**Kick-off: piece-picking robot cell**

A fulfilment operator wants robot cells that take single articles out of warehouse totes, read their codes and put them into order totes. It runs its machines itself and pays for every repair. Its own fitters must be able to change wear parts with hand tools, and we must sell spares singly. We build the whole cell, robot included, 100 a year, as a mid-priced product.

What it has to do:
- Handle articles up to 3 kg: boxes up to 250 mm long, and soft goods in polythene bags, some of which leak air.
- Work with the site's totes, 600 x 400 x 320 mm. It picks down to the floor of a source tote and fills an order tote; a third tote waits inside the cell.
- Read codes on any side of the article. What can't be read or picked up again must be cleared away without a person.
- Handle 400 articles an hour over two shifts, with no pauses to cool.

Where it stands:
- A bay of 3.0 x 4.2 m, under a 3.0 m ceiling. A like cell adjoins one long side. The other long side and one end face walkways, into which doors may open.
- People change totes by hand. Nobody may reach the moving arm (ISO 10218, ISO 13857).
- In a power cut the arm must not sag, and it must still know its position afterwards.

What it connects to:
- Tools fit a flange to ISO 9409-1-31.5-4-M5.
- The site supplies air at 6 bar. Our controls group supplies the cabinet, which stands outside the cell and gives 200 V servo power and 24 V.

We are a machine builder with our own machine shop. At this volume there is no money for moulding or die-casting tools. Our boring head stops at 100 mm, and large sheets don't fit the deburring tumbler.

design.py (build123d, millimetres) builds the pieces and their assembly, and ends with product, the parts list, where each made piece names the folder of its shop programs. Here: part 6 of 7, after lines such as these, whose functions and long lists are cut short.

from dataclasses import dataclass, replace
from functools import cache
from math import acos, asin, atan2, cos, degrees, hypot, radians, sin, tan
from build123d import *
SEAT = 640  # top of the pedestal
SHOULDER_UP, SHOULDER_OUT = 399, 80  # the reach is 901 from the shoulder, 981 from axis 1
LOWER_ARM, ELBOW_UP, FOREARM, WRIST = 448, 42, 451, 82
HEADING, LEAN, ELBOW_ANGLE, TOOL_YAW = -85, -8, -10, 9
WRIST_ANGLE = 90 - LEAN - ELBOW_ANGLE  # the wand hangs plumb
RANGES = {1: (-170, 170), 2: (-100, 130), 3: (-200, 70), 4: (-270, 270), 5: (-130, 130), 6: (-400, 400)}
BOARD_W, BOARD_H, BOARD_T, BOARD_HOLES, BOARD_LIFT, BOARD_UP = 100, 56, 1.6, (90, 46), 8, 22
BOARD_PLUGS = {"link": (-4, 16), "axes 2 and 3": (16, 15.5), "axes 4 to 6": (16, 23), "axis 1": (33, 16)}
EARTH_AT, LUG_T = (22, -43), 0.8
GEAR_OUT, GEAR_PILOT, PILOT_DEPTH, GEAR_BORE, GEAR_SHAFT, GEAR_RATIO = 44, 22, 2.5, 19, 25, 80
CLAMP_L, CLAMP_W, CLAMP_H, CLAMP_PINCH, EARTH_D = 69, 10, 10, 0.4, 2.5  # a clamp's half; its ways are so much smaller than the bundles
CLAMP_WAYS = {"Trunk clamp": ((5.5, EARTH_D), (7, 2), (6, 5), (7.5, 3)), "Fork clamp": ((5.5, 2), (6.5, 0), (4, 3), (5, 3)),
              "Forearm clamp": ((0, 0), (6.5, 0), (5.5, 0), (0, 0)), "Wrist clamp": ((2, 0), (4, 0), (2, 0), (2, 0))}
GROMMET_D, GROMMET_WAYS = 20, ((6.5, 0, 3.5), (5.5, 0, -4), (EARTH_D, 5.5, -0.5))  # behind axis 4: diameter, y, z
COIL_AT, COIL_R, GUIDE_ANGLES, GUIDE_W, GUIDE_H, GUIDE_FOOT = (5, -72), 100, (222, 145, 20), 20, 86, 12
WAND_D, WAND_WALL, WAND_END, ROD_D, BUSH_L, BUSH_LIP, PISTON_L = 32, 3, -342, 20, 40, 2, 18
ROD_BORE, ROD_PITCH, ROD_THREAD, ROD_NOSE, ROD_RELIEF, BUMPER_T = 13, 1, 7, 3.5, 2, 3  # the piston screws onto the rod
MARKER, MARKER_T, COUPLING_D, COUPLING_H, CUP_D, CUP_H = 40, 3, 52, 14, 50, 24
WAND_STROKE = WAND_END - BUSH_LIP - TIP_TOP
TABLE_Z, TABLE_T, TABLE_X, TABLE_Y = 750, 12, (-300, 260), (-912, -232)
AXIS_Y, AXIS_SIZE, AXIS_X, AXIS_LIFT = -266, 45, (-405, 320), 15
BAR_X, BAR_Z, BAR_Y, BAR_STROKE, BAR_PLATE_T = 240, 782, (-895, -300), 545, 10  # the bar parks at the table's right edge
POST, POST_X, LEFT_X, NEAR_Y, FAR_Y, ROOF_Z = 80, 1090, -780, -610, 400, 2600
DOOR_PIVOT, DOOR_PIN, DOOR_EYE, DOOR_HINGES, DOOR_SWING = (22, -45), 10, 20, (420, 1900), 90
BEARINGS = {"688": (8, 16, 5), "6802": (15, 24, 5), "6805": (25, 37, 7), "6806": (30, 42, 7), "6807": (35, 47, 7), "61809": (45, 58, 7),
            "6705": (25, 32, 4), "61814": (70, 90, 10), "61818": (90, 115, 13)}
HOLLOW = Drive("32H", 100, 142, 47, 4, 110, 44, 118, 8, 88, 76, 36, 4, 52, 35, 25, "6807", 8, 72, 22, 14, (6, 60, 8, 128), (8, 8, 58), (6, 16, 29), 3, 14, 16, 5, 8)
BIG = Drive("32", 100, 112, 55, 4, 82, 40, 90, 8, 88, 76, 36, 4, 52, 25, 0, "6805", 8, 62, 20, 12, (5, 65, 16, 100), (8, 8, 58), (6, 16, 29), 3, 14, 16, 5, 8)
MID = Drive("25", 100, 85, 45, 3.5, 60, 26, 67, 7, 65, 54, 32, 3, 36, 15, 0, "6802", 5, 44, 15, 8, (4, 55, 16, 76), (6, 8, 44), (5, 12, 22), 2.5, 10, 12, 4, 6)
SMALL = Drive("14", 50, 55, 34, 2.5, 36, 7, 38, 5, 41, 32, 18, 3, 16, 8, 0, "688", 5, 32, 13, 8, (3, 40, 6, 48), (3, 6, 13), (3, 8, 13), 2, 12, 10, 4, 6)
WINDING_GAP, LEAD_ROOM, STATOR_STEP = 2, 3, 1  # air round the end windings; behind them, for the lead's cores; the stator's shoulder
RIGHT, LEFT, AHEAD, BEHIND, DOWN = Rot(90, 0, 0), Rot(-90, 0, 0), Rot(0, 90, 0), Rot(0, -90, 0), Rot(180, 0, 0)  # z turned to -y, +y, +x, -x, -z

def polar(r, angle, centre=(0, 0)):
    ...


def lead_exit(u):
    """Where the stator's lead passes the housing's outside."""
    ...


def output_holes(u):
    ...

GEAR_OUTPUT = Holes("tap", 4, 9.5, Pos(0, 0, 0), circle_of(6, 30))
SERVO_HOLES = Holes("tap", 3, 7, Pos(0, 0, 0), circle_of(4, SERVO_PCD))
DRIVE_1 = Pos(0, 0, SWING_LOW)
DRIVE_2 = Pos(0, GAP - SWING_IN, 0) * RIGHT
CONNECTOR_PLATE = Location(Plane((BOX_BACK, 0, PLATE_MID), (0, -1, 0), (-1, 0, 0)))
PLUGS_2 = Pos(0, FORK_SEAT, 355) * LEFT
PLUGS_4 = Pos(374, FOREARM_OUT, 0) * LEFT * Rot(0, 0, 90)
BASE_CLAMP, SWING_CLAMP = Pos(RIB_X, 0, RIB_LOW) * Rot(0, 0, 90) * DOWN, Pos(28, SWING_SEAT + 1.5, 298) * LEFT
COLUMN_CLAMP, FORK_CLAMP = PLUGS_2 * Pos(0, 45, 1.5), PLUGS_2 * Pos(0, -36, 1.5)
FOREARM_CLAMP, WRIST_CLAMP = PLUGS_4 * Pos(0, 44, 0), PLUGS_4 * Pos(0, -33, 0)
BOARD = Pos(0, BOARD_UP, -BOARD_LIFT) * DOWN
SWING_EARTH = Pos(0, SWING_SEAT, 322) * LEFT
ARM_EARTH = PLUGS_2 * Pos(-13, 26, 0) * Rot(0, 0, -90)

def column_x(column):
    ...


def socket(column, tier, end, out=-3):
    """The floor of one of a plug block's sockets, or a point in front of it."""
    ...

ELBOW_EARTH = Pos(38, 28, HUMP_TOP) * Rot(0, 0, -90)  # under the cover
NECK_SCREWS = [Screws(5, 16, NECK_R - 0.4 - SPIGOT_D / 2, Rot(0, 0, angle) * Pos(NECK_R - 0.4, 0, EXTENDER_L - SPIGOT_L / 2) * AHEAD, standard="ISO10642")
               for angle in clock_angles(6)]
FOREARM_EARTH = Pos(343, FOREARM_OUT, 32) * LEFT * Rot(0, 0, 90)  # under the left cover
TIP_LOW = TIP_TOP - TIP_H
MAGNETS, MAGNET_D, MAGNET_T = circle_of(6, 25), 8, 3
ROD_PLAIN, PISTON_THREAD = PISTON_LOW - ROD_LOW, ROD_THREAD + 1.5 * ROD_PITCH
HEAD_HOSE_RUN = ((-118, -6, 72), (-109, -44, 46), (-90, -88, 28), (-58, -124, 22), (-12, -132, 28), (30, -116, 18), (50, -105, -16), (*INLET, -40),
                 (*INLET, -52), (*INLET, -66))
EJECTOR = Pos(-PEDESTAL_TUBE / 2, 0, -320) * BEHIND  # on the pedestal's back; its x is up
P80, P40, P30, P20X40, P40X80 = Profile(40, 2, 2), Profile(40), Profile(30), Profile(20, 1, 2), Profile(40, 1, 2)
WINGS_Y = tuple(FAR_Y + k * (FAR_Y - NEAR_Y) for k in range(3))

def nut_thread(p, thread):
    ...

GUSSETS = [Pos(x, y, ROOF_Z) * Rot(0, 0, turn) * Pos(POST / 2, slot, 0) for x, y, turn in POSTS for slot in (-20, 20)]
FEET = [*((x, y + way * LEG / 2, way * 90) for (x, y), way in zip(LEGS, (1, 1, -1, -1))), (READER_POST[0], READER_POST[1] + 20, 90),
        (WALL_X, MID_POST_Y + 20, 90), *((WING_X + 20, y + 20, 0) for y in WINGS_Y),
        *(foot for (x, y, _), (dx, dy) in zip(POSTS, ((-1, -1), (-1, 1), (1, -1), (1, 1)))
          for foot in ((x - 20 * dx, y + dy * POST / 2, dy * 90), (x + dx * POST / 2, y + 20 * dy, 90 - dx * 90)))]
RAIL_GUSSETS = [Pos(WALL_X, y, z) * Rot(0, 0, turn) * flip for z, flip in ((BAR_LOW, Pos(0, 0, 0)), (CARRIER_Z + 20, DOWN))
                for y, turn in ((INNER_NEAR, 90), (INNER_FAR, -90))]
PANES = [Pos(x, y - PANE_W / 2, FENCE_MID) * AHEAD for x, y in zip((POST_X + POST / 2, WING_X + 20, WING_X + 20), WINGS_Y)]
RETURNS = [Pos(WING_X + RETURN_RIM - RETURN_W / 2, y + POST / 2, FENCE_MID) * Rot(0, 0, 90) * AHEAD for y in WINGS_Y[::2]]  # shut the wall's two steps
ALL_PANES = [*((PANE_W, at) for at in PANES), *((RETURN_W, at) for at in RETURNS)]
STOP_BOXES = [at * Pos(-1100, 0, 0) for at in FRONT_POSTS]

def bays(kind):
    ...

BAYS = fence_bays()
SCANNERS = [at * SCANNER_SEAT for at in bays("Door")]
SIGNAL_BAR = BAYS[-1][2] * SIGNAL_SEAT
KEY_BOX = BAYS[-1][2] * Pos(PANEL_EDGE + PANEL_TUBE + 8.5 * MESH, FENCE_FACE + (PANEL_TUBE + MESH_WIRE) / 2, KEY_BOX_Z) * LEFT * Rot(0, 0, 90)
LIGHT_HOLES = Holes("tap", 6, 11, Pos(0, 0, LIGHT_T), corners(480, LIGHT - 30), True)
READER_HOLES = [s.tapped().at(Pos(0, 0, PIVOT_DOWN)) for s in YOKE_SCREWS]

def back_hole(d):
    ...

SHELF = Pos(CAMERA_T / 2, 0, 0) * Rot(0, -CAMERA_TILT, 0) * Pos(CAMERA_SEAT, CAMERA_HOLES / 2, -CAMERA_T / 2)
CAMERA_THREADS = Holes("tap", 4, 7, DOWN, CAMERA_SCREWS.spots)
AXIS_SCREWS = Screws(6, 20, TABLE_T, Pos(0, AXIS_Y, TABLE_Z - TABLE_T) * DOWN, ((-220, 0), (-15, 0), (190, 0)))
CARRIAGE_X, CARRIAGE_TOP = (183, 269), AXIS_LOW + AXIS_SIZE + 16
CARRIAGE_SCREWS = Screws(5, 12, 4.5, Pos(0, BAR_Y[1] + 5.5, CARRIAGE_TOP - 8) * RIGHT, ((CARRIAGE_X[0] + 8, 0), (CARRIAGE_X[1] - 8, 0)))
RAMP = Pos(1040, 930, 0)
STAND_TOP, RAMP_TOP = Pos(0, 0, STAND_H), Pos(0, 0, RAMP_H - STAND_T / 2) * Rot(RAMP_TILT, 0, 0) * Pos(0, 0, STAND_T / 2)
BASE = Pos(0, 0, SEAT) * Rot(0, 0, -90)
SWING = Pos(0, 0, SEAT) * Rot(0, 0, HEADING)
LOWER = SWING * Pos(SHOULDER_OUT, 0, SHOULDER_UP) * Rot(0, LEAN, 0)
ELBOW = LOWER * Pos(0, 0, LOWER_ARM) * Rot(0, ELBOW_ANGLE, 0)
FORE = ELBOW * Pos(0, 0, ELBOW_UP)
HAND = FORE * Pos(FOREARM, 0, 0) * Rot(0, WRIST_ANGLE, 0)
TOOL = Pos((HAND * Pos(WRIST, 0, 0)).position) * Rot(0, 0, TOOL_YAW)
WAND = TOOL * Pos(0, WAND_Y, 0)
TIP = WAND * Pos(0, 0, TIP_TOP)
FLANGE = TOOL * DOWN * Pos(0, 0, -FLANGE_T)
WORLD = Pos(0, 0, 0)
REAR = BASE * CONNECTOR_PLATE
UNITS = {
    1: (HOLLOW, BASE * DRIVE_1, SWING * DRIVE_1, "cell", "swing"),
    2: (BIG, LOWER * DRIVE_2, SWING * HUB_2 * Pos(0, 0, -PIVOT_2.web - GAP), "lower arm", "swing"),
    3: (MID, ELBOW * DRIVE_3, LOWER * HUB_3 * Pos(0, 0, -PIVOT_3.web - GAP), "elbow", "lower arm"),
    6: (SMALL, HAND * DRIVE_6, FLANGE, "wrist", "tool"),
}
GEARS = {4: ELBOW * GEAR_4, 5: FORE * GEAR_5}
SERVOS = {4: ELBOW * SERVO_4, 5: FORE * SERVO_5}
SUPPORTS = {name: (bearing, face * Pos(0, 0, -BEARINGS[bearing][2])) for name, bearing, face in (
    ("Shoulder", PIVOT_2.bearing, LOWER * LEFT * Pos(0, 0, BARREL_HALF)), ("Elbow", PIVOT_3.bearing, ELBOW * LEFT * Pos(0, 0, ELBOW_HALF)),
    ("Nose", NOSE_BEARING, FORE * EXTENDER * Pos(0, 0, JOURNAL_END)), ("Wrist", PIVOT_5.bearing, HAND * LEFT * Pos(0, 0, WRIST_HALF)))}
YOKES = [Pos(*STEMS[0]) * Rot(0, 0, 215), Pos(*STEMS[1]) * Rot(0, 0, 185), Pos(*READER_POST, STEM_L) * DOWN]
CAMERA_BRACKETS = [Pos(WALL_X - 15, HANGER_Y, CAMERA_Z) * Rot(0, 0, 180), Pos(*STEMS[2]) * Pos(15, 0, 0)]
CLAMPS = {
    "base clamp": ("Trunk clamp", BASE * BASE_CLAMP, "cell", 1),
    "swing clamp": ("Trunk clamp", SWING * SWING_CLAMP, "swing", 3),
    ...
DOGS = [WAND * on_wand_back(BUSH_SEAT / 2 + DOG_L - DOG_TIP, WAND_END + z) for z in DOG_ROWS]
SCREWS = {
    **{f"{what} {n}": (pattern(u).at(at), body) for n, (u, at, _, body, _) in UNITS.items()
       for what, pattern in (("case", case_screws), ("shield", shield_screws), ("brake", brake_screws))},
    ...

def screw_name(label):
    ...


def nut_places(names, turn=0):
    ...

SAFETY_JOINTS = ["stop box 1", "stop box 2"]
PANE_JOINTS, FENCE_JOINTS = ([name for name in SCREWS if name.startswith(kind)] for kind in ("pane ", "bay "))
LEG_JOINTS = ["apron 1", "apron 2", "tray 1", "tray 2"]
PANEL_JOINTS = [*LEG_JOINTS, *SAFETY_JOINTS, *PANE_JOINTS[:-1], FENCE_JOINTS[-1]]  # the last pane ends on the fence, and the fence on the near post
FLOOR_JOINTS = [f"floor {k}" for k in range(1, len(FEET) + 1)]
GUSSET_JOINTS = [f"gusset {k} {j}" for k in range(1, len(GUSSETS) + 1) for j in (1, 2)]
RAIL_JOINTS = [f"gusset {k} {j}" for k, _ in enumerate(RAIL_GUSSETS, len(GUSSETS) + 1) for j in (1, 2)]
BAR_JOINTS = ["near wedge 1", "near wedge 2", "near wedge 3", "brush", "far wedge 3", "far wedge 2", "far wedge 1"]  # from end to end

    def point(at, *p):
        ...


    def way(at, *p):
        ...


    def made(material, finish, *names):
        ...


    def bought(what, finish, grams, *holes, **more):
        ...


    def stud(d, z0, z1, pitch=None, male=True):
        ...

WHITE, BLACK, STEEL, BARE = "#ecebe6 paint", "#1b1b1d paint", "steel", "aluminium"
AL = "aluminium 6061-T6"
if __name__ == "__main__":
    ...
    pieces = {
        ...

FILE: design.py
        "End cap": bought("end cap for profile 30", "black plastic", 4, material="PA6"),
        "Beam cap": bought("end cap for profile 80 x 80", "black plastic", 30, material="PA6"),
        "Wing beam cap": bought("end cap for profile 40", "black plastic", 7, material="PA6"),
        **{f"Slot nut M{d}": bought(f"slot nut M{d}", "zinc steel", g, nut_thread(p, d))
           for p, d, g in ((P40, 8, 11), (P40, 6, 12), (P20X40, 4, 1.3))},
        "Small slot nut M6": bought("slot nut M6 for profile 30", "zinc steel", 5, nut_thread(P30, 6)),
        "Light panel": bought("LED panel 595 x 595, 24 V 40 W", BARE, 2100, LIGHT_HOLES),
        "Diffuser": bought("LED panel 595 x 595, 24 V 40 W", "#ffffff plastic", 700),
        "Code reader": bought("code reader with red ring light, 24 V 8 W", "#3b3b3d paint", 380, *READER_HOLES),
        "Reader lamp": bought("code reader with red ring light, 24 V 8 W", "#ff3b14 plastic", 12),
        "Depth camera": bought("depth camera, 87 x 58 degrees, PoE 5 W", BARE, 116, CAMERA_THREADS),
        "Dome camera": bought("dome camera, PoE 4 W", "white plastic", 420, back_hole(8)),
        "Network switch": bought("network switch with PoE and four fused outputs, 24 V 96 W", "white plastic", 380, back_hole(8)),
        "Glass": bought("toughened glass 459 x 589 x 6", "clear", 4050, material="glass"),
        "Glass washer": bought("nylon washer 5.3 x 20 x 2", "white plastic", 0.7, material="PA6"),
        "Linear axis": bought("toothed-belt linear axis 45, stroke 545, with servo motor 24 V 100 W", BARE, 3250, AXIS_SCREWS.tapped()),
        "Carriage": bought("toothed-belt linear axis 45, stroke 545, with servo motor 24 V 100 W", BARE, 260, CARRIAGE_SCREWS.tapped()),
        "Brush strip": bought("strip brush in an aluminium holder", BARE, 60),
        "Light barrier": bought("photoelectric sensor 24 V 0.5 W on its bracket", "black plastic", 40),
        "Tote": bought("tote 600 x 400 x 320", "#1846c8 plastic", 2600, prop=True, material="PP"),
        "Reject tote": bought("tote 500 x 300 x 220", "#161616 plastic", 1350, prop=True, material="PP"),
    }
    pieces["Wand rod"] |= stud(ROD_D, ROD_PLAIN + ROD_THREAD, ROD_PLAIN, ROD_PITCH)
    pieces["Wand piston"] |= stud(ROD_D, 0, PISTON_THREAD, ROD_PITCH, False)
    hollow = "hollow high-torque strain wave reducer 17-80, 42 long, with crossed roller bearing and two input bearings"
    servo = "AC servo motor 40 mm, 200 V 150 W, 0.48 Nm, with 24 V brake and resolver"
    pieces |= {
        "Input bearing outer": bought(hollow, STEEL, 5), "Input bearing inner": bought(hollow, STEEL, 2),
        "Ring gear 17": bought(hollow, STEEL, 500), "Wrist ring gear 17": bought(hollow, STEEL, 480), "Flexspline 17": bought(hollow, STEEL, 150, GEAR_OUTPUT),
        "Long wave generator 17": bought(hollow, STEEL, 110), "Short wave generator 17": bought(hollow, STEEL, 95),
        "Servo stator": bought(servo, BLACK, 370, SERVO_HOLES), "Servo rotor": bought(servo, STEEL, 100), "Servo brake": bought(servo, STEEL, 200),
        "Servo resolver": bought(servo, "black plastic", 70),
    }
    for (name, (bearing, _)), grams in zip(SUPPORTS.items(), (280, 140, 40, 26)):
        what = "sealed ball bearing {} ({} x {} x {})".format(bearing, *BEARINGS[bearing])
        pieces |= {f"{name} bearing outer": bought(what, STEEL, grams * 0.7), f"{name} bearing inner": bought(what, STEEL, grams * 0.3)}
    # watts, torque; grams of ring gear, flexspline, rollers, wave generator, stator, magnets, brake, resolver
    for u, watts, torque, g in ((HOLLOW, 750, 2.4, (1650, 1050, 85, 330, 710, 275, 520, 170)), (BIG, 750, 2.4, (1480, 950, 90, 380, 710, 420, 440, 150)),
                                (MID, 400, 1.0, (700, 430, 45, 185, 320, 190, 170, 60)), (SMALL, 50, 0.16, (260, 125, 12, 50, 90, 18, 60, 22))):
        reducer = f"{'hollow ' * bool(u.bore)}high-torque strain wave reducer {u.size}-{u.ratio} with crossed roller bearing"
        motor = f"frameless AC servo motor {u.stator} x {u.stack}, rotor bore {u.body}, 200 V {watts} W, {torque} Nm"
        brake, resolver = f"spring-applied brake {u.brake} mm, {1.5 * torque:.2g} Nm, 24 V {watts // 100 + 3} W", f"frameless resolver {u.brake} mm, 7 V 10 kHz 50 mA"
        bearing = "sealed ball bearing {} ({} x {} x {})".format(u.bearing, *BEARINGS[u.bearing])
        pieces |= {
            f"Ring gear {u.size}": bought(reducer, STEEL, g[0]), f"Flexspline {u.size}": bought(reducer, STEEL, g[1], output_holes(u)),
            f"Crossed rollers {u.size}": bought(reducer, "chrome", g[2]), f"Wave generator {u.size}": bought(reducer, STEEL, g[3]),
            f"Output seal {u.size}": bought(reducer, "black rubber", u.output / 10, material="rubber NBR"),
            **({f"Bore seal {u.size}": bought(reducer, "brown rubber", 3, material="rubber FKM")} if u.bore else {}),
            f"Stator {u.size}": bought(motor, "copper", g[4]), f"Magnet rotor {u.size}": bought(motor, "nickel", g[5]),
            f"Brake {u.size}": bought(brake, "blackened steel", g[6]), f"Brake disc {u.size}": bought(brake, "bronze", g[6] / 20),
            f"Brake hub {u.size}": bought(brake, STEEL, g[6] / 40),
            f"Resolver {u.size}": bought(resolver, "zinc steel", g[7]), f"Resolver rotor {u.size}": bought(resolver, STEEL, g[7] / 5),
            f"Shaft seal {u.size}": bought(f"shaft seal {u.shaft}x{u.shaft + 7}x4 FKM", "brown rubber", u.shaft / 8, material="rubber FKM"),
            f"Lead bush {u.size}": bought(f"slide-in grommet for a {u.lead} mm lead and a {(u.can - u.stator) / 2:g} mm wall", "black rubber", 0.5, material="rubber CR"),
            f"Wave spring {u.size}": bought(f"wave spring for bearing {u.bearing}, {2 * u.shaft} N", "blackened steel", u.shaft / 25, flexible=True),
            **{f"Shaft bearing {u.size} {ring}": bought(bearing, STEEL, grams) if u is HOLLOW else {"bought": f"BEARING {u.bearing}"}
               for ring, grams in (("outer", 20), ("inner", 9))},
            **made("steel C45", STEEL, f"Motor shaft {u.size}"),
            # a large stator stays bonded only in a housing that grows with heat as it does
            **made(*((AL, BARE) if u is SMALL else ("steel C45", STEEL)), f"Motor housing {u.size}", f"End shield {u.size}"),
        }

    NAMES, counted = {}, {}
    for name, (s, _) in SCREWS.items():
        first = counted.get(s.label, 0)
        counted[s.label] = first + len(s.spots)
        NAMES[name] = [f"{screw_name(s.label)}-{k}" for k in range(first + 1, counted[s.label] + 1)]

    def each(name, count, first=1):
        return [f"{name}-{k}" for k in range(first, first + count)]

    def ones(*names):
        return [name if name[-1].isdigit() and "-" in name[-3:] else f"{name}-1" for name in names]

    def of(n, *names):
        return [f"{name} {UNITS[n][0].size}-1" for name in names]

    def rings(n, which):
        return each(f"Shaft bearing {UNITS[n][0].size} {which}", 2)

    def servo_case(k):
        return [f"Servo stator-{k}", f"Servo brake-{k}", f"Servo resolver-{k}"]

    bodies = {
        "cell": [],
        "swing": [*ones("Swing", "Base liner", "Bridge lid", "End stop-1", "Shoulder hub", "Shoulder trunnion", "Shoulder bearing inner",
                        "Right swing cover", "Left swing cover", "Earth lug-2", "Lock washer-2"), *each("Washer M8", 8), *of(1, "Bore seal")],
        "lower arm": ones("Lower arm", "Shoulder bearing outer", "Elbow hub", "Elbow trunnion", "Elbow bearing inner", "Fork cover-1", "Fork cover-2",
                          "End stop-2", "End stop-3", "Plug block-1", "Earth lug-3", "Lock washer-3", "Conduit clip", "Conduit"),
        "elbow": [*ones("Elbow housing", "Elbow cover", "Elbow bearing outer", "Nose", "Nose seal", "Nose bearing outer", "Ring gear 17-1",
                        "Motor saddle", "Harness grommet", "Short belt", "Input bearing outer-1", "Earth lug-4", "Lock washer-4"),
                  *each("Saddle shim", 2), *servo_case(1)],
        "forearm": [*ones("Forearm", "Access plug", "Extender", "Nose bearing inner", "Forearm liner", "Flexspline 17-1", "Output pin 17-1",
                          "Wrist ring gear 17", "Motor plate", "Long belt", "Wrist trunnion", "Wrist bearing inner", "Plug block-2", "Forearm bracket",
                          "Valve block", "Dress rail", "Rail cap", "Forearm hose", "Forearm cover", "Belt cover", "Earth lug-5", "Lock washer-5"),
                    *servo_case(2), *each("Input bearing outer", 2, 2), *each("Motor spacer", 2), *each("Hose ring", 2),
                    *each("Pressure sensor", 3), *each("Sensor nut", 3)],
        "wrist": ones("Wrist body", "Wrist cap", "Flexspline 17-2", "Output pin 17-2", "Wrist bearing outer", "Wrist earth lug", "Wrist lock washer",
                      "Input bearing outer-4"),
        "tool": [*ones("Tool flange", "Flange pin", "Tool column", "Head pin", "Head plate", "Manifold", "Head hose", "Hose clip", "Vacuum switch",
                       "Signal lamp", "Wand socket", "Socket O-ring", "Wand tube", "Wand bush", "Wand spring", "Wand key", "Suction pipe"),
                 *each("Dog screw", len(DOGS)), *each("Coil guide", 3), *each("Tube gland", 3)],
        "tip": [*ones("Wand rod", "Wand piston", "Piston seal", "Wand bumper", "Tip block", "Tip O-ring", "Marker plate", "Cup coupling", "Suction cup",
                      "Bagged garment"), *each("Magnet", len(MAGNETS)), *each("Tip fitting", 3)],
        "crossbar": [*ones("Carriage", "Bar plate", "Crossbar", "Near wedge", "Far wedge", "Brush strip", "Light barrier"), *each("Slot nut M4", 11)],
        "left door": ["Door-1"], "near door": ["Door-2"],
        "reducer input 4": [*ones("Long wave generator 17", "Reducer pulley-1"), *each("Input bearing inner", 2)],
        "rotor 4": ["Servo rotor-1", "Motor pulley-1"],
        "reducer input 5": [*ones("Short wave generator 17", "Reducer pulley-2"), *each("Input bearing inner", 2, 3)],
        "rotor 5": ["Servo rotor-2", "Motor pulley-2"],
    }
    joins = [  # glue between metal parts is retaining compound; flats carry the torque of pulleys, wave generators and brakes
        ["Pedestal tube-1", "Floor plate-1", "weld"], ["Pedestal tube-1", "Top plate-1", "weld"],  # MAG fillet welds
        *([f"Stand side-{k}", f"Tote stand-{(k + 1) // 2}", "weld"] for k in range(1, 5)), *([name, "Tote ramp-1", "weld"] for name in each("Ramp side", 2)),
        *([pin, "Top plate-1", "press"] for pin in ones("Base pin", "Diamond pin")), *([post, "Connector plate-1", "press"] for post in each("Standoff", 4)),
        ["Stop pin-1", "Base-1", "glue"], ["Stop sleeve-1", "Stop pin-1", "press"], ["Head pin-1", "Tool column-1", "press"],
        ["Output pin 17-1", "Extender-1", "press"], ["Output pin 17-2", "Wrist body-1", "press"], ["Cable duct-1", "Near post-1", "glue"],
        ["Access plug-1", "Forearm-1", "press"], ["End cap-1", "Camera hanger-1", "press"],
        *([cap, f"{beam} beam-1", "press"]
          for cap, beam in zip(each("Beam cap", 4) + each("Wing beam cap", 2), ("Far", "Far", "Near", "Near", "Wing", "Wing"))),
        *([f"Gusset cap-{k}", f"Gusset-{k + len(FEET) * (k > len(GUSSETS))}", "snap"] for k, _ in enumerate(GUSSETS + RAIL_GUSSETS, 1)),
        ["Base liner-1", "Swing-1", "glue"], ["Forearm liner-1", "Extender-1", "glue"], ["Nose seal-1", "Nose-1", "press"],
        ["Flange pin-1", "Tool column-1", "press"], ["Harness grommet-1", "Motor saddle-1", "press"],
        *([f"{name} bearing outer-1", barrel, "glue"]
          for name, barrel in (("Shoulder", "Lower arm-1"), ("Elbow", "Elbow housing-1"), ("Wrist", "Wrist body-1"))),
        ["Nose bearing inner-1", "Extender-1", "press"],
        ["Reducer pulley-1", "Long wave generator 17-1", "glue"], ["Reducer pulley-2", "Short wave generator 17-1", "glue"],
        *([f"Motor pulley-{k}", f"Servo rotor-{k}", "glue"] for k in (1, 2)),
        ["Hose clip-1", "Head hose-1", "clamp"], ["Rail cap-1", "Dress rail-1", "glue"],
        ["Head hose-1", "Manifold-1", "press"],
        ["Conduit-1", "Conduit clip-1", "press"], ["Diffuser-1", "Light panel-1", "glue"], ["Glass gasket-1", "Table top-1", "glue"],
        *([dog, "Wand tube-1", "glue"] for dog in each("Dog screw", len(DOGS))), *([name, "Wand socket-1", "glue"] for name in ones("Wand tube", "Suction pipe")),
        ["Wand key-1", "Wand bush-1", "press"], ["Wand bumper-1", "Wand rod-1", "press"], ["Piston seal-1", "Wand piston-1", "press"],
        ["Wand rod-1", "Tip block-1", "glue"],
        *([name, "Tip block-1", "glue"] for name in (*each("Magnet", len(MAGNETS)), *each("Tip fitting", 3), "Marker plate-1")),
        *(["Cup coupling-1", magnet, "magnet"] for magnet in each("Magnet", len(MAGNETS))),
        ["Tote-1", "Tote stand-1", "rests"], ["Tote-2", "Tote stand-2", "rests"], ["Tote-3", "Tote ramp-1", "rests"],
        ["Reject tote-1", "Reject tray-1", "rests"],
    ]
    DRIVEN = {1: "Swing", 2: "Shoulder hub", 3: "Elbow hub", 6: "Tool flange"}
    for n, (u, _, _, case, output) in UNITS.items():
        bodies[case] += [*of(n, "Ring gear", "Crossed rollers", "Output seal", "Motor housing", "End shield", "Wave spring", "Stator", "Brake",
                             "Resolver", "Shaft seal", "Lead bush"), *rings(n, "outer")]
        bodies[output] += of(n, "Flexspline", "Output pin")
        bodies[f"rotor {n}"] = [*of(n, "Motor shaft", "Magnet rotor", "Wave generator", "Brake hub", "Brake disc", "Resolver rotor"), *rings(n, "inner")]
        joins += [[*of(n, "Stator", "Motor housing"), "glue"], [*of(n, "Output pin"), *ones(DRIVEN[n]), "press"],
                  *([*of(n, name, "Motor shaft"), "glue"] for name in ("Magnet rotor", "Wave generator", "Brake hub", "Resolver rotor")),
                  [*of(n, "Shaft seal", "Motor housing"), "press"],
                  *([ring, *of(n, "Motor shaft"), "press"] for ring in rings(n, "inner")), [rings(n, "outer")[0], *of(n, "Motor housing"), "glue"]]
    for name, (_, body) in SCREWS.items():
        bodies[body] += NAMES[name]
    for piece, _, body, first in CLAMPS.values():
        bodies[body] += each(piece, 2, first)

    def hinge(name, on, moves, at, axis, limits=None, drawn=0):
        return {"name": name, "type": "hinge", "on": on, "moves": moves, "at": point(at, 0, 0, 0), "axis": way(at, *axis),
                **({"range": [v - drawn for v in limits]} if limits else {})}

    X, Y, Z = (1, 0, 0), (0, 1, 0), (0, 0, 1)
    DOORS = ("left door", "near door")
    # The ranges are the bare arm's. In the cell the controller's safe zones (ISO 10218-1, PL d) keep it off the frame, the table and the panes and
    # 200 from all mesh, 400 from mesh and panes above a height of 1800, and axes 4 and 6 within 180 for the hoses.
    joints = [
        hinge("axis 1", "cell", "swing", SWING * DRIVE_1, Z, RANGES[1], HEADING + 90),
        hinge("axis 2", "swing", "lower arm", LOWER, Y, RANGES[2], LEAN),
        hinge("axis 3", "lower arm", "elbow", ELBOW, Y, RANGES[3], ELBOW_ANGLE),
        hinge("axis 4", "elbow", "forearm", GEARS[4], Z, RANGES[4]),
        hinge("axis 5", "forearm", "wrist", HAND, Y, RANGES[5], WRIST_ANGLE),
        hinge("axis 6", "wrist", "tool", FLANGE, Z, RANGES[6], HEADING + 90 - TOOL_YAW),
        {"name": "wand", "type": "slide", "on": "tool", "moves": "tip", "at": point(WAND, 0, 0, WAND_END), "axis": [0, 0, 1],
         "range": [0, WAND_STROKE]},
        {"name": "sweep", "type": "slide", "on": "cell", "moves": "crossbar", "at": [BAR_X, AXIS_Y, CARRIAGE_TOP], "axis": [-1, 0, 0],
         "range": [0, BAR_STROKE]},
        *({**hinge(name, "cell", name, at * Pos(*DOOR_PIVOT, DOOR_HINGES[0]), (0, 0, -1), (0, DOOR_SWING)), "holds_by": "hand"}
          for name, at in zip(DOORS, bays("Door"))),
        *(hinge(f"motor {n}", case, f"rotor {n}", at, Z) for n, (_, at, _, case, _) in UNITS.items()),
        *(hinge(f"input {n}", link, f"reducer input {n}", GEARS[n], Z) for n, link in ((4, "elbow"), (5, "forearm"))),
        *(hinge(f"motor {n}", link, f"rotor {n}", SERVOS[n], Z) for n, link in ((4, "elbow"), (5, "forearm"))),
    ]
    couples = [
        *({"follows": f"motor {n}", "drive": f"axis {n}", "ratio": -u.ratio, "between": of(n, "Wave generator", "Flexspline"), "unit": True}
          for n, (u, *_) in UNITS.items()),
        *({"follows": f"input {n}", "drive": f"axis {n}", "ratio": -GEAR_RATIO, "between": [f"{size} wave generator 17-1", f"Flexspline 17-{n - 3}"],
           "unit": True} for n, size in ((4, "Long"), (5, "Short"))),
        *({"follows": f"motor {n}", "drive": f"input {n}", "between": [f"Motor pulley-{n - 3}", f"Reducer pulley-{n - 3}"], "belt": f"{size} belt-1"}
          for n, size in ((4, "Short"), (5, "Long"))),
    ]
    motors = {**{n: of(n, "Stator", "Magnet rotor") for n in UNITS}, 4: ["Servo stator-1", "Servo rotor-1"], 5: ["Servo stator-2", "Servo rotor-2"]}
    drives = [{"joint": f"axis {n}", "by": motors[n], "rated": rated, "peak": peak, "speed": speed, "brake": True}
              for n, rated, peak, speed in ((1, 178, 433, 288), (2, 178, 433, 240), (3, 75, 204, 300), (4, 28, 56, 400), (5, 28, 56, 405),
                                            (6, 6, 18, 600))]  # motors at 75% efficiency, within the reducers' ratings
    drives.append({"joint": "sweep", "by": ["Linear axis-1", "Carriage-1"], "rated": 80, "peak": 200, "speed": 500})

    # ---------------------------------------------------------------- order of assembly
    X_, Y_, Z_ = (-1, 0, 0), (0, -1, 0), (0, 0, -1)

    def put(names, at=WORLD, side=Z, travel=60):
        return {"put": ones(names) if isinstance(names, str) and names[0] != "@" else [names] if isinstance(names, str) else names,
                "from": way(at, *side), "travel": travel}

    def laid(name, how):
        return {"put": ones(name), "in_place": how}

    def screwed(*names, room=12):
        return [put(NAMES[name], SCREWS[name][0].face, Z, SCREWS[name][0].length + room) for name in names]

    def group(name, first, *steps):
        return {"group": name, "steps": [{"put": ones(first) if isinstance(first, str) else first}, *steps]}

    def drive_unit(n):
        u, at = UNITS[n][:2]
        front, rear = zip(rings(n, "outer"), rings(n, "inner"))
        reach = -u.tail
        return group(f"drive {n}", of(n, "Motor housing"), put(list(front), at, Z_, reach),
                     put(of(n, "Motor shaft"), at, Z_, reach), put(of(n, "Stator", "Magnet rotor"), at, Z_, reach), put(list(rear), at, Z_, reach),
                     put(of(n, "Lead bush"), at, Z_), put(of(n, "Wave spring"), at, Z_), put(of(n, "End shield"), at, Z_), *screwed(f"shield {n}"),
                     put(of(n, "Brake hub", "Brake", "Brake disc"), at, Z_), put(of(n, "Resolver", "Resolver rotor"), at, Z_), *screwed(f"brake {n}"),
                     put(of(n, "Shaft seal"), at),
                     put(of(n, "Ring gear", "Flexspline", "Crossed rollers", "Wave generator", "Output seal", *["Bore seal"] * bool(u.bore)), at))

    def pinned(n, name, *more):
        """What a reducer drives gets its pin on the bench."""
        return group(name, DRIVEN[n], put(of(n, "Output pin"), UNITS[n][2], Z_), *more)

    def servo_unit(n, holder, *more):
        k = n - 3
        return group(f"servo {n}", [*servo_case(k), f"Servo rotor-{k}"], put(holder, SERVOS[n]), *screwed(f"servo {n}"),
                     put(f"Motor pulley-{k}", SERVOS[n]), *more)

    def clamp(name):
        piece, at, _, first = CLAMPS[name]
        return [*(put(half, at, Z, 70) for half in each(piece, 2, first)), *screwed(name)]

    def earthed(name, k):
        return [*(put(f"{piece}-{k}", SCREWS[name][0].face) for piece in ("Earth lug", "Lock washer")), *screwed(name)]

    def input_bearings(first):
        return [*each("Input bearing outer", 2, first), *each("Input bearing inner", 2, first)]

    def support(name):
        return ones(f"{name} bearing outer", f"{name} bearing inner")

    def nuts(size, first, count, at, side, travel):
        return [put([name], at, side, travel) for name in each(f"Slot nut M{size}", count, first)]

    def stood(first, brackets, height, *uprights):
        """Anchors floor brackets, stands the uprights against them, and screws them together."""
        return [put(each("Gusset", brackets, len(GUSSETS) + first)), put(list(uprights)),
                *nuts(8, len(GUSSET_JOINTS) + first, brackets, WORLD, Z, height),
                *screwed(*FLOOR_JOINTS[first - 1 :][:brackets], room=70)]

    def slid(size, places, numbers):
        """Nuts that go down the posts' slots from the top, the lowest first."""
        return [put(f"Slot nut {size}-{k}", travel=ROOF_Z) for k in sorted(numbers, key=lambda k: places[k - 1].position.Z)]

    def beam_nuts(post, end, travel=160):
        """For the two brackets over that post."""
        return [put(f"Slot nut M8-{4 * post - k}", side=end, travel=travel) for k in (3, 1)]

    def camera(k):
        at = CAMERA_BRACKETS[k - 1]
        return [*(put(f"Small slot nut M6-{j}", side=Z_, travel=320) for j in (2 * k, 2 * k - 1)),
                group(f"camera {k}", f"Camera bracket-{k}", put(f"Depth camera-{k}", at * SHELF, Z_), *screwed(f"camera {k}")),
                put(f"@camera {k}", at, X), *screwed(f"shelf {k}")]

    def guided(name, stand, first, sides=(), coming=Z):
        """Gives a stand its sides and buffers on the bench, each nut through the nearest window, and sets it down in the cell."""
        top, count = SCREWS[name][0].face, len(NAMES[name])
        windows = [[x, 0, 0] if abs(x) > abs(y) else [0, y, 0] for x, y in SCREWS[name][0].spots]
        return [group(name, stand, *(put(frame, side=out) for frame, out in zip(sides, (X_, X))), put(each("Buffer", count, first), top), *screwed(name),
                      *({"put": [f"Buffer nut-{k}"], "path": [[150 * v for v in way(top, *Z_)], out]} for k, out in enumerate(windows, first))),
                put(f"@{name}", side=coming)]

    NECK_JOINTS = [f"neck {k}" for k in range(1, len(NECK_SCREWS) + 1)]
    arm_order = [
        group("pedestal", "Floor plate", put("Pedestal tube"), put("Top plate"), put(ones("Base pin", "Diamond pin"))), put("@pedestal"),
        put("Ejector", BASE * EJECTOR), *screwed("ejector"),
        group("base", "Base", *clamp("base clamp"), put("Stop pin"), put("Stop sleeve")),
        put("@base"), put(each("Washer M12", 4)), *screwed("foot"), drive_unit(1), put("@drive 1", travel=180), *screwed("case 1"),
        group("connectors", "Connector plate", put(each("Standoff", 4), REAR),
              *(put(name, REAR) for name in ("Motor socket", "Signal socket", "Brake release button")),
              put(ones("Motor socket nut", "Signal socket nut", "Button nut"), REAR, Z_), *screwed("earth"),
              *(put(name, REAR, Z_) for name in ("Earth lug", "Lock washer", "Earth nut")), put("Measurement board", REAR, Z_), *screwed("board")),
        put("@connectors", REAR), *screwed("connector plate"),
        pinned(1, "swing", put("End stop-1", SWING, Y_), *screwed("stop 2", "swing plug 1")), put("@swing"),
        put(each("Washer M8", 8), travel=110), *screwed("swing"), put("Base liner", travel=270), *earthed("swing earth", 2),
        *clamp("swing clamp"), put("Bridge lid"), *screwed("lid"),
        drive_unit(2),
        group("lower arm", "Lower arm", put("@drive 2", LOWER, Y_, 180), *screwed("case 2"), put(support("Shoulder"), LOWER, Y),
              put(each("End stop", 2, 2), LOWER, Y_), *screwed("stop 3"), *(put(name, LOWER, Y) for name in ("Plug block-1", "Earth lug-3", "Lock washer-3")),
              *screwed("plugs 2", "arm earth", "lower arm plug 1", "lower arm plug 2"), *clamp("column clamp"), *clamp("fork clamp")),
        put("@lower arm", LOWER, Z, 160), pinned(2, "shoulder hub"), put("@shoulder hub", SWING, Y_, 80), *screwed("hub 2", "output 2"),
        put("Shoulder trunnion", SWING, Y, 80), *screwed("trunnion 2"),
        drive_unit(3), servo_unit(4, "Motor saddle", put("Harness grommet", SERVOS[4], Z_, 110)),
        group("reducer 4", ["Ring gear 17-1", "Flexspline 17-1", "Long wave generator 17-1", *input_bearings(1)], put("Reducer pulley-1", GEARS[4], Z_)),
        group("nose", "Nose", put("Nose seal", ELBOW, X_)),
        group("elbow", "Elbow housing", put("@drive 3", ELBOW, Y_, 150), *screwed("case 3"), put(support("Elbow"), ELBOW, Y),
              put("@servo 4", ELBOW), put("@reducer 4", ELBOW, X), laid("Short belt", "wound"), put("@nose", ELBOW, X), *screwed("nose", room=45),
              put(each("Saddle shim", 2), ELBOW, X_, 20), *screwed("saddle", "elbow plug 1", "elbow plug 2", "elbow plug 3"), *earthed("elbow earth", 4)),
        put("@elbow", LOWER, Z, 130), pinned(3, "elbow hub"), put("@elbow hub", LOWER, Y_), *screwed("hub 3", "output 3"),
        put("Elbow trunnion", LOWER, Y), *screwed("trunnion 3"),
        group("extender", "Extender", put("Output pin 17-1", GEARS[4], Z_), put(support("Nose"), FORE, X_)),
        put("@extender", FORE, X), *screwed("extender", room=70), put("Forearm liner", FORE, X, 140),
        group("reducer 5", ["Wrist ring gear 17-1", "Flexspline 17-2", "Short wave generator 17-1", *input_bearings(3)], put("Reducer pulley-2", GEARS[5], Z_)),
        servo_unit(5, "Motor plate"), drive_unit(6), pinned(6, "flange"),
        group("forearm", "Forearm", *screwed("forearm plug 1"), put("Access plug", FORE, X, 140), put("Wrist body", FORE, X, 110),
              put("Output pin 17-2", FORE, Y_), put("@reducer 5", FORE, Y_), *screwed("reducer 5", "wrist"), put("@drive 6", HAND, X, 110), *screwed("case 6"),
              put(support("Wrist"), FORE, Y), put("Wrist trunnion", FORE, Y), *screwed("trunnion 5"),
              put(each("Motor spacer", 2), FORE, Y_), put("@servo 5", FORE, Y_, 110), *screwed("motor plate"), laid("Long belt", "wound"),
              put("Plug block-2", FORE, Y), *screwed("plugs 4"), *earthed("forearm earth", 5), *clamp("forearm clamp"), *clamp("wrist clamp"),
              put("@flange", HAND, X), *screwed("flange"),
              *(put(name, HAND, X_, 15) for name in ("Wrist earth lug", "Wrist lock washer")), *screwed("wrist earth"),
              put("Wrist cap", HAND, X_, 20), *screwed("wrist cap")),
        put("@forearm", FORE, X), *screwed(*NECK_JOINTS),
        put("Belt cover", FORE, Y_), put("Forearm cover", FORE, Y), put("Elbow cover", ELBOW), put("Fork cover-1", LOWER, Y_),
        put("Fork cover-2", LOWER, Y), put("Right swing cover", SWING, Y_), put("Left swing cover", SWING, Y),
        *screwed("right forearm cover", "left forearm cover", "elbow cover", "right fork cover", "left fork cover", "right swing cover",
                 "left swing cover"),
    ]
    tool_order = [
        group("tip", "Tip block", put(each("Magnet", len(MAGNETS)), side=Z_), laid("Tip O-ring", "opened"), put(each("Tip fitting", 3)),
              put("Marker plate", TOOL, Y_)),
        group("plunger", "Wand rod", put("@tip", side=Z_), put("Wand bush"), put("Wand key", WAND, Y, 20), put("Wand bumper"), put("Wand piston"),
              laid("Piston seal", "opened")),
        group("wand", "Wand socket", laid("Socket O-ring", "opened"), put("Suction pipe", side=Z_), put("Wand tube", side=Z_, travel=230),
              put("Wand spring", side=Z_, travel=230), put("@plunger", side=Z_, travel=70), put(each("Dog screw", len(DOGS)), DOGS[0], Z, 20)),
        group("head", "Head plate", put("@wand", side=Z_), *screwed("socket"), put("Manifold"), *screwed("manifold"), put(each("Coil guide", 3)),
              *screwed("guide 1", "guide 2", "guide 3"),
              put([*each("Tube gland", 3), "Vacuum switch-1", "Signal lamp-1"], side=Z_)),
        group("column", "Tool column", put("Flange pin"), put("Head pin", side=Z_)), put("@column", side=Z_), *screwed("tool"), put("@head", side=Z_, travel=120),
        *screwed("column"),
        group("cup", "Cup coupling", put("Suction cup", side=Z_)), put("@cup", side=Z_),
        group("rail", "Dress rail", put("Rail cap", FORE, X_), put(each("Hose ring", 2), FORE), *screwed("ring 1", "ring 2")),
        group("dress", "Forearm bracket", put("Valve block", FORE), *screwed("valves"),
              *(put([name], FORE, Z_) for name in each("Pressure sensor", 3)), put(each("Sensor nut", 3), FORE, Z, 20), put("@rail", FORE),
              *screwed("dress rail")),
        put("@dress", FORE, Y_, 160), *screwed("bracket"), laid("Forearm hose", "threaded"), put("Hose clip", travel=30),
        laid("Head hose", "threaded"), put("Conduit clip", LOWER, X_), *screwed("clip"), laid("Conduit", "threaded"),
    ]
    M6_NUTS, LEG_NUTS = nut_places(PANEL_JOINTS), len(nut_places(LEG_JOINTS))
    table_order = [
        *stood(1, 5, TABLE_Z, *each("Table leg", 4), "Reader post-1"), *slid("M6", M6_NUTS, range(1, LEG_NUTS + 1)),
        *guided("tray", "Reject tray", 11, coming=X_), *screwed("tray 1", "tray 2"), put("Table top"), *screwed("table"),
        put("Apron", side=Y_, travel=160), *screwed("apron 1", "apron 2"),
        put("Glass gasket"), put("Glass"), put(each("Glass washer", 4)), *screwed("glass"), put(ones("Linear axis", "Carriage")),
        *screwed("linear axis"),
        group("bar", "Crossbar", *nuts(4, 1, 11, WORLD, Y, 600), put("Bar plate", side=Y), *screwed("crossbar")),
        put("@bar", side=Y_, travel=20), *screwed("carriage"), put("Near wedge", side=X_), put("Far wedge", side=X_), put("Brush strip", side=X_),
        put("Light barrier", side=Y_), *screwed(*BAR_JOINTS, "light barrier"),
    ]
    M8_JOINTS, RAIL_NUTS = GUSSET_JOINTS + FLOOR_JOINTS + RAIL_JOINTS, len(GUSSET_JOINTS + FLOOR_JOINTS) + 1
    frame_order = [
        *stood(6, len(FEET) - 5, ROOF_Z, *ones("Middle post", "Far post", "Near post"), *each("Left post", 2), *each("Wing post", len(WINGS_Y))),
        *slid("M6", M6_NUTS, range(LEG_NUTS + 1, len(M6_NUTS) + 1)), *slid("M8", nut_places(M8_JOINTS), range(RAIL_NUTS + 1, RAIL_NUTS + 8, 2)),
        *(step for name, k in (("Reader bar", RAIL_NUTS), ("Light rail", RAIL_NUTS + 4)) for step in (
            group(name, name, put(f"Slot nut M8-{k}", side=Y_, travel=80), put(f"Slot nut M8-{k + 2}", side=Y, travel=80)), put(f"@{name}", side=X_))),
        *screwed("bar far", "bar near", "rail far", "rail near", "middle post"),
        *(put(f"Gusset-{k}", at, (1, 0, -1)) for k, at in enumerate(RAIL_GUSSETS, len(GUSSETS + FEET) + 1)), *screwed(*RAIL_JOINTS, room=70),
        put("Camera hanger", side=X_), put("Stem-1", side=X_), *screwed("hanger", "stem 1"), put(each("Light carrier", 2), side=X_),
        *screwed("near carrier", "far carrier"),
        put(ones("Light panel", "Diffuser"), side=Z_), *screwed("light near", "light far"), *camera(1),
        put(each("Dome camera", 2), side=X_), put("Network switch", side=X_),
        *screwed("far dome", "near dome", "switch box"),
        *(put([f"Slot nut M8-{k}"], travel=80) for k in range(2, len(GUSSET_JOINTS) + 1, 2)),
        group("far beam", "Far beam", *beam_nuts(1, X), *beam_nuts(3, X_), put("Beam cap-1", side=X_), put("Beam cap-2", side=X)),
        group("near beam", "Near beam", *beam_nuts(2, X), put("Beam cap-3", side=X_), put("Beam cap-4", side=X)),
        group("side beam", "Side beam", *beam_nuts(4, Y_, 260)),
        put("@far beam"), put("@side beam"), put("@near beam"), *screwed("far beam", "far beam left", "side beam", "near beam", "side far", "side near"),
        *(put(f"Gusset-{k}", at, (1, 0, -1)) for k, at in enumerate(GUSSETS, 1)), *screwed(*GUSSET_JOINTS, room=70),
        *(put(f"Gusset cap-{k}", at, (1, 0, -1), 20) for k, at in enumerate(GUSSETS + RAIL_GUSSETS, 1)), put("End cap", side=Z_),
        put(ones("Roof bar", "Roof tie")), *screwed("roof bar far", "roof bar near", "ties far", "ties near"),
        put("Stem-3", side=Z_), *screwed("stem 3"), *camera(2),
        put("Brace", side=Y_), put(each("Cross dowel", 2), side=Y_), *screwed("brace foot", "brace head"), put("Outrigger", side=Y_),
        *screwed("outrigger"), put("Stem-2", side=Z_), *screwed("stem 2"),
        *(step for k, at in enumerate(YOKES, 1)
          for step in (put(f"Reader yoke-{k}", at, Z_), *screwed(f"yoke {k}", room=70), put([f"Code reader-{k}", f"Reader lamp-{k}"], at, X),
                       *screwed(f"reader {k} 1", f"reader {k} 2"))),
        group("wing beam", "Wing beam", put("Wing beam cap-1", side=Y_), put("Wing beam cap-2", side=Y)),
        put("@wing beam"), *screwed("wing 1", "wing 2", "wing 3"), put("Cable duct", side=Y_),
        *(put([f"Stop box-{k}", f"Stop button-{k}"], at) for k, at in enumerate(STOP_BOXES, 1)), *screwed(*SAFETY_JOINTS),
        put(each("Cable gland", len(STOP_BOXES)), side=Z_),
        *guided("stand 1", "Tote stand-1", 1, each("Stand side", 2)), *guided("stand 2", "Tote stand-2", 5, each("Stand side", 2, 3)),
        *({"put": [f"Tote-{k}"], "path": [[0, 0, 20], [0, y, 0]]} for k, y in ((1, 1100), (2, -800))), put("Reject tote", side=X_, travel=80),
        *guided("ramp", "Tote ramp", 9, each("Ramp side", 2)), put("Tote-3", RAMP * RAMP_TOP, travel=100), put("Bagged garment", side=Z_),
    ]

    fence_order = [
        put(each("Fence post", len(BAYS))),
        *(step for k, (name, (_, at)) in enumerate(zip([*each("Guard pane", len(PANES)), *each("Return pane", len(RETURNS))], ALL_PANES))
          for step in (put(name, at, Z, 20), put(each("Pane washer", 6, 6 * k + 1), at, Z, 20), *screwed(*PANE_JOINTS[2 * k :][:2]))),
        put("Signal bar", SIGNAL_BAR), *(put(f"Safety scanner-{k}", at) for k, at in enumerate(SCANNERS, 1)), *screwed("signal bar", "scanner 1", "scanner 2"),
        *(put(f"{kind}-{k}", at, Y_) for kind in ("Mesh panel", "Narrow mesh panel", "Filler panel") for k, at in enumerate(bays(kind), 1)),
        *(put([f"Window frame-{k}", f"Window pane-{k}"], at, Y_) for k, at in enumerate(bays("Window frame"), 1)),
        *(step for k, at in enumerate(bays("Door"), 1)
          for step in (put(f"Door lock-{k}", at, X_, 90), put([f"Control box-{k}", f"Control stop button-{k}"], at, Y_), *screwed(f"lock {k}", f"control {k}"),
                       put([f"Door hinge-{k}", f"Door-{k}"], at, Y_), *screwed(f"hinge {k}"))),
        *screwed(*FENCE_JOINTS),
        put(ones("Key box", "Key box button"), KEY_BOX), put("Mesh strap", KEY_BOX, Z_), *screwed("key box"),
    ]
    order = [*arm_order, *tool_order, *table_order, *frame_order, *fence_order]

    # ---------------------------------------------------------------- a pick
    def reach(x, y, z, twist=0, roll=0):
        """The joints that set the flange plumb over a place."""
        out, up = hypot(x, y) - SHOULDER_OUT, z + WRIST - SEAT - SHOULDER_UP
        span, upper = hypot(out, up), hypot(FOREARM, ELBOW_UP)
        lean = degrees(atan2(out, up) - acos((LOWER_ARM**2 + span**2 - upper**2) / (2 * LOWER_ARM * span)))
        elbow = 90 + degrees(atan2(ELBOW_UP, FOREARM) - acos((LOWER_ARM**2 + upper**2 - span**2) / (2 * LOWER_ARM * upper)))
        angles = (degrees(atan2(y, x)) - HEADING, lean - LEAN, elbow - ELBOW_ANGLE, roll, 90 - lean - elbow - WRIST_ANGLE, twist)
        return {f"axis {n}": round(angle, 1) for n, angle in enumerate(angles, 1)}

    show = [
        {"move": reach(40, -480, 1480, -60, 20), "seconds": 0.8},  # over the window, turning the bag to the readers
        {"move": reach(40, -480, 1480, 0, -20), "seconds": 0.8},
        {"move": reach(520, -480, 1480), "seconds": 0.8},
        {"move": {**reach(520, -480, 1230), "sweep": BAR_STROKE}, "seconds": 0.9},  # into the order tote
        {"move": reach(520, -480, 1480), "seconds": 0.6},
        {"move": {**reach(520, -20, 1480), "sweep": 0}, "seconds": 0.7},
        {"move": {**reach(520, -20, 1190), "wand": 40}, "seconds": 0.7},  # the next pick
        {"move": {**reach(520, -20, 1500), "wand": 0}, "seconds": 0.6},
        {"move": {f"axis {n}": 0 for n in range(1, 7)}, "seconds": 0.9},
    ]
    spec = {
        "grams": 598000,
        "mates": [["Tool flange-1", "PCD 31.5"]],
        "loads": [{"on": "Suction cup-1", "newtons": 30, "way": [0, 0, -1], "at": point(WAND, 0, 0, TIP_LOW - COUPLING_H)}],
        "flows": [{"of": "air", "bar": 0.6, "in": point(WAND, 0, 0, TIP_LOW - COUPLING_H - CUP_H + 4), "out": point(TOOL, *HEAD_HOSE_RUN[1]),
                   "bore": 10}],  # suction
    }


    # ---------------------------------------------------------------- cables and hoses
    # The cabinet stands outside the cell; its cables end at the floor. It holds the fuses of every rail.
    # The fence and the clear wall shut the cell all round. Five stop buttons, two of them outside at the doors, the two door locks and the two
    #   scanners each open both 24 V channels of its safety controller. That is a stop of category 1: the seven drives brake on their motors, the
    #   brakes close at standstill, and after 0.5 s the power is cut in any case; the vacuum stays on. Only a power failure drops the brakes at speed.
    # To change a tote one asks for a door: the arm ends its pick, parks and is switched off, and only then does the lock open. It runs again only
    #   with both doors locked, nobody in the scanners' fields, and the keyed reset turned outside; shutting a door starts nothing.
    # 200 V 3-phase from the cabinet's six drives, at the motor socket: axes 1 and 2 750 W, 4 A (10 A peak); axis 3 400 W, 2.6 A;
    #   axes 4 and 5 150 W, 1.3 A; axis 6 50 W, 0.6 A. Orange bundles, 5.3 A to a mm2 at most: 7.5 mm (7 x 0.75) for axes 2 and 3,
    #   7 mm (9 x 0.25, and 2 x 0.5 for the brakes) for axes 4 to 6, and 6.5 mm (9 x 0.25) on through axes 3 and 4 for axes 5 and 6.
    # Protective earth: a green wire of 1.5 mm2 runs from the motor socket to the connector plate, and from lug to lug through swing, lower arm,
    #   elbow housing and forearm, past every plug; 0.75 mm2 goes on to the wrist body. Each motor's case has its own core as well.
    # Inside the arm nothing has a jacket: a bundle is fine-stranded ETFE cores or pairs, 1.8 across at most, greased and loose in a braid, so that
    #   each twists by itself. Between its clamps it has 520 for axis 1, 500 for axis 2, 190 for axis 3 and 300 for axis 4.
    # 24 V 2 A from the cabinet's brake output, at the motor socket, or through the release button: six brakes, 0.4 A at most each.
    #   Red leads, and cores of the orange bundles.
    # 24 V 0.3 A and the serial line at the signal socket: the measurement board, which excites and reads the six resolvers, and counts their turns
    #   on its cell when the supply fails. Grey bundles of screened pairs, the screen on a pin of the board's plug: 5.5 mm (5 pairs) for axes 2 and 3,
    #   6 mm (7 pairs) for axes 4 to 6, and 5.5 mm on through axes 3 and 4 for axes 5 and 6.
    # 24 V 0.5 A from the cabinet's I/O, through the grey conduit: three valves, three pressure sensors, vacuum switch and lamp.
    #   The ejector's valve has a lead of its own.
    # 24 V 1.5 A from the safety controller, by a lead each: scanners (0.2 A), door locks (0.25 A), control boxes, stop buttons and signal bar.
    # 24 V 4 A from the cabinet, by the network switch: light panel, three code readers, two depth cameras and two dome cameras.
    # 24 V 6 A from the cabinet's servo driver: the linear axis, and the light barrier on its crossbar.
    # Air at 6 bar feeds the ejector (blue tube) and, through the conduit, the valve block. Red tube: blow-off. Green tube: a stronger pulse that
    #   clears the cup. Yellow tube: the cup's vacuum, back to the valve block, and on through the thin yellow tube to the vacuum switch.
    #   A pressure sensor reads each of the three.
    # The suction hose runs loose through its two rings, and draws what the wrist's turns ask for, 130 at most, from its loop behind the elbow.
    FRAMES = {"cell": WORLD, "base": BASE, "swing": SWING, "lower arm": LOWER, "elbow": ELBOW, "forearm": FORE, "wrist": HAND, "tool": TOOL,
              "tip": TIP, "crossbar": WORLD}

    def run(d, finish, *way_points):
        """A name among the points says on which link the following ones lie."""
        stops = []
        for p in way_points:
            if isinstance(p, str):
                link = p
            else:
                stops.append((link.replace("base", "cell"), (FRAMES[link] * Pos(*p)).position))
        steps = [(b[1] - a[1]).normalized() for a, b in zip(stops, stops[1:])]
        ways = [(a + b).normalized() for a, b in zip([steps[0], *steps], [*steps, steps[-1]])]
        return {"d": d, "finish": finish, "through": [[body, [round(v, 2) for v in p], [round(v, 4) for v in w]]
                                                      for (body, p), w in zip(stops, ways)]}

    def beside(points, dx=0, dy=0, dz=0):
        return [(x + dx, y + dy, z + dz) for x, y, z in points]

    def coil(r, z0, z1, first, last, centre=COIL_AT):
        count = round(abs(last - first) / 35)
        return [(*polar(r, first + (last - first) * k / count, centre), z0 + (z1 - z0) * k / count) for k in range(count + 1)]

    def round_neck(r, x0, x1, first, last):
        return [(x, y, z) for y, z, x in coil(r, x0, x1, first, last, (0, 0))]

    def on_board(plug):
        return point(CONNECTOR_PLATE * BOARD, *BOARD_PLUGS[plug], BOARD_T)

    def plugged(block, *which):
        """Out of one of a plug block's sockets."""
        return [point(block, *socket(*which, out)) for out in (-3, 7)]

    def at_shoulder(x, way_points):
        """Points (y, radius) over the shoulder's motor, x ahead of its axis."""
        return [(x, y, (r**2 - x**2) ** 0.5) for y, r in way_points]

    def clamped(at, column=1.5, z=CLAMP_H):
        """Through a clamp, away from the base."""
        return [point(at, column_x(column), y, z) for y in (CLAMP_W / 2 + 2, 0, -CLAMP_W / 2 - 2)]

    def motor_lead(u, at):
        return [point(at * lead_exit(u), 0, 0, z) for z in (4, -1, (u.stator - u.can) / 2 - STATOR_STEP - WINDING_GAP)]

    def through_base(column, u, v):
        """From the base's clamp up the liner, at (u, v), and round a slack turn in the skirt to the swing's clamp."""
        x = column_x(column)
        return [*clamped(BASE_CLAMP, column)[::-1], (-42, 0.8 * x, 38 - u / 2), (-32, 0.5 * x, 20 - u), (u - 14, 1.3 * v, 11 - u), (u - 1, v, 23 - u / 2),
                (u, v, 38), (u, v, 60), (u, v, 120), "swing", (u, v, 180), (u, v, 202), (u, v - 3, 220),
                *beside([(6, -24, 242), (28, -32, 246), (44, -10, 246), (38, 20, 246)], dz=x / 2), (16 + x / 2, 50, 246 + x / 4), (10 + 0.8 * x, 76, 246),
                (16 + x, 98, 260), (25 + x, 104.5, 279), *clamped(SWING_CLAMP, column)]

    def through_shoulder(x):
        return [(58 + x, 123, 352), (76 + x, 121, 390), "lower arm", *at_shoulder(x, ((104, 26), (86, 33), (68, 36), (57, 43), (47, 50.5), (36, 54), (27, 66))),
                (x, 18, 100), (x, 14, 215), (x, 34, 252), (1.2 * x, 70, 272)]

    def trunk(d, finish, start, column, in_liner):
        """From the base to a socket in the lower arm; the four lie two by two in the liner, and side by side beyond it."""
        x = column_x(column)
        return run(d, finish, "base", *start, *through_base(column, *in_liner), (36 + 0.9 * x, 111, 324), *through_shoulder((-15.5, -7.5, 7.5, 15.5)[column]),
                   (x, 84, 292), *clamped(COLUMN_CLAMP, column), *plugged(PLUGS_2, column, 1, 1)[::-1])

    def down_column(column, x, dy):
        """From a socket of the lower tier toward the shoulder's motor."""
        return [*plugged(PLUGS_2, column, 0, 1), *clamped(COLUMN_CLAMP, column, CLAMP_WAYS["Trunk clamp"][column][1] / 2)[::-1],
                (0.8 * column_x(column), 76, 291), *beside([(x, 56, 282), (x, 26, 266), (x, 4, 220), (x, 8, 130)], dy=dy, dz=-dy / 2)]

    def up_fork(column, tier):
        """From a socket through the clamp below the elbow."""
        return [*plugged(PLUGS_2, column, tier, -1), *clamped(FORK_CLAMP, column, CLAMP_H if tier else CLAMP_WAYS["Fork clamp"][column][1] / 2),
                (0.9 * column_x(column), 88 + 4 * tier, 404 + 4 * tier)]

    def into_elbow(angle):
        """In a helix round its brake that ends so many degrees ahead of the top."""
        turns = ((86, 19, -98), (72, 23, -74), (62, 26.7, -53), (54, 27, -33), (48, 31, -14), (44, 38, 3))
        entry = point(Pos(0, 0, LOWER_ARM) * Rot(0, ELBOW_ANGLE + angle - 125, 0), 0, 96, 20)
        return [*[entry] * (angle > -60), "elbow", *(point(Rot(0, angle + a, 0), 0, y, r) for y, r, a in turns)]

    def round_brake(column, tier, angle):
        return [*up_fork(column, tier), *into_elbow(angle)]

    def through_forearm(column, k):
        """From the grommet's way k to the forearm's clamp."""
        _, y, z = GROMMET_WAYS[k]
        return [*((x, y, ELBOW_UP + z) for x in (43, 50, 58, 70)), "forearm", (120, y, z), (140, y, z), (200, y - 12, z), (250, y - 8, z),
                *beside([(280, 6, 0), (298, 26, 0), (306, 46, 0), (314, 58, 0)], dz=-column_x(column)), *clamped(FOREARM_CLAMP, column)]

    def to_wrist(column, z):
        return [*plugged(PLUGS_4, column, 1, -1), *clamped(WRIST_CLAMP, column), (428, 64, 1.8 * z), (444, 60, 1.2 * z), (FOREARM, 46, z), "wrist"]

    def lug(at):
        """The top of an earth lug's barrel."""
        return point(at * DOWN, 0, 7, -8)

    POWER, BRAKE, SIGNAL, EARTH, RUBBER = "orange rubber", "red rubber", "grey rubber", "green rubber", "black rubber"
    inside = [
        run(5, POWER, "base", (-133, 33, 62), (-100, 38, 68), (-62, 42, 80), (-26, 64, 83), (-5, 63, 83), *motor_lead(HOLLOW, DRIVE_1)),
        run(2, BRAKE, "base", (-133, 25, 64), (-90, 18, 72), (-58, 13, 74), (-35, 8, 62)),
        *(run(2, BRAKE, "base", *beside([(-135, -36, 54), (-122, -30, 44), (-120, -5, 40), (-122, 14, 46), (-133, 20, 52)], dz=dz)) for dz in (0, 2.5)),
        run(EARTH_D, EARTH, "base", (-133, 30, 46), (-122, 26, 40), (-114, 2, 39), (-126, -17, 48),
            point(CONNECTOR_PLATE, EARTH_AT[0], EARTH_AT[1] + 7, -8)),
        run(EARTH_D, EARTH, "base", (-133, 22, 58), (-112, 14, 60), (-96, 2, 55), (-82, 0, 49), *through_base(1.5, -8, 0), (24, 116, 314), (8, 118, 316),
            lug(SWING_EARTH)),
        run(EARTH_D, EARTH, "swing", lug(SWING_EARTH), (4, 114, 324), *through_shoulder(-22), (-21, 77, 292),
            *clamped(COLUMN_CLAMP, 0, EARTH_D / 2), (-24, 84, 323), lug(ARM_EARTH)),
        run(EARTH_D, EARTH, "lower arm", lug(ARM_EARTH), (-14, 94, 332), (-4, 98, 346), (0, 97, 368), (0, 89, 378), *clamped(FORK_CLAMP), (0, 92, 408),
            *into_elbow(-32), (-12, 33, 40), (-2, 28, 58), (14, 26, 76), (20, 26, 96), (25, 26, 109), lug(ELBOW_EARTH)),
        run(EARTH_D, EARTH, "elbow", lug(ELBOW_EARTH), (28, 24, 109), (25, 24, 98), (24, 24, 72), (27, 17, 54), (35, 8, 43), *through_forearm(1.5, 2),
            (343, 66, 1), (348, 70, 12), (350, 67, 27), lug(FOREARM_EARTH)),
        run(EARTH_D, EARTH, "forearm", lug(FOREARM_EARTH), (348, 64, 28), *plugged(PLUGS_4, 0, 1, 1)[::-1]),
        run(3, SIGNAL, "base", on_board("axis 1"), (-112, -33, 88), (-70, -36, 77), (-48, -34, 70), (-36, -28, 48), (-23, -18, 40)),
        run(4, SIGNAL, "base", (-137, -5, 56), (-122, -5, 60), (-113, -1, 75), (-122, 3, 89), on_board("link")),
        trunk(5.5, SIGNAL, [on_board("axes 2 and 3"), (-116, -18, 86), (-98, -21, 62), (-82, -21, 49)], 0, (-4, -4)),
        trunk(6, SIGNAL, [on_board("axes 4 to 6"), (-118, -10, 80), (-100, 3, 63), (-83, 7, 49)], 2, (-4, 4)),
        trunk(7, POWER, [(-133, 27, 59), (-116, 20, 55), (-100, 2, 48), (-84, -7, 48)], 1, (4, -4)),
        trunk(7.5, POWER, [(-133, 31, 52), (-110, 28, 48), (-86, 22, 48)], 3, (4, 4)),
        run(EARTH_D, EARTH, "lower arm", plugged(PLUGS_2, 0, 0, 1)[0], point(ARM_EARTH * DOWN, 0, 7, -6)),
        run(2, BRAKE, "lower arm", *down_column(1, -2, 6), (-2, 28, 95), (-2, 35, 62), (-2, 50, 49), (-2, 57, 31)),
        run(5, POWER, "lower arm", *down_column(2, 0, 0), (0, 20, 90), (0, 31, 62), *motor_lead(BIG, DRIVE_2)),
        run(3, SIGNAL, "lower arm", *down_column(3, 2, 6), (2, 28, 95), (2, 35, 62), (2, 52, 47), (2, 65, 37), (2, 73, 32), (2, 75, 24)),
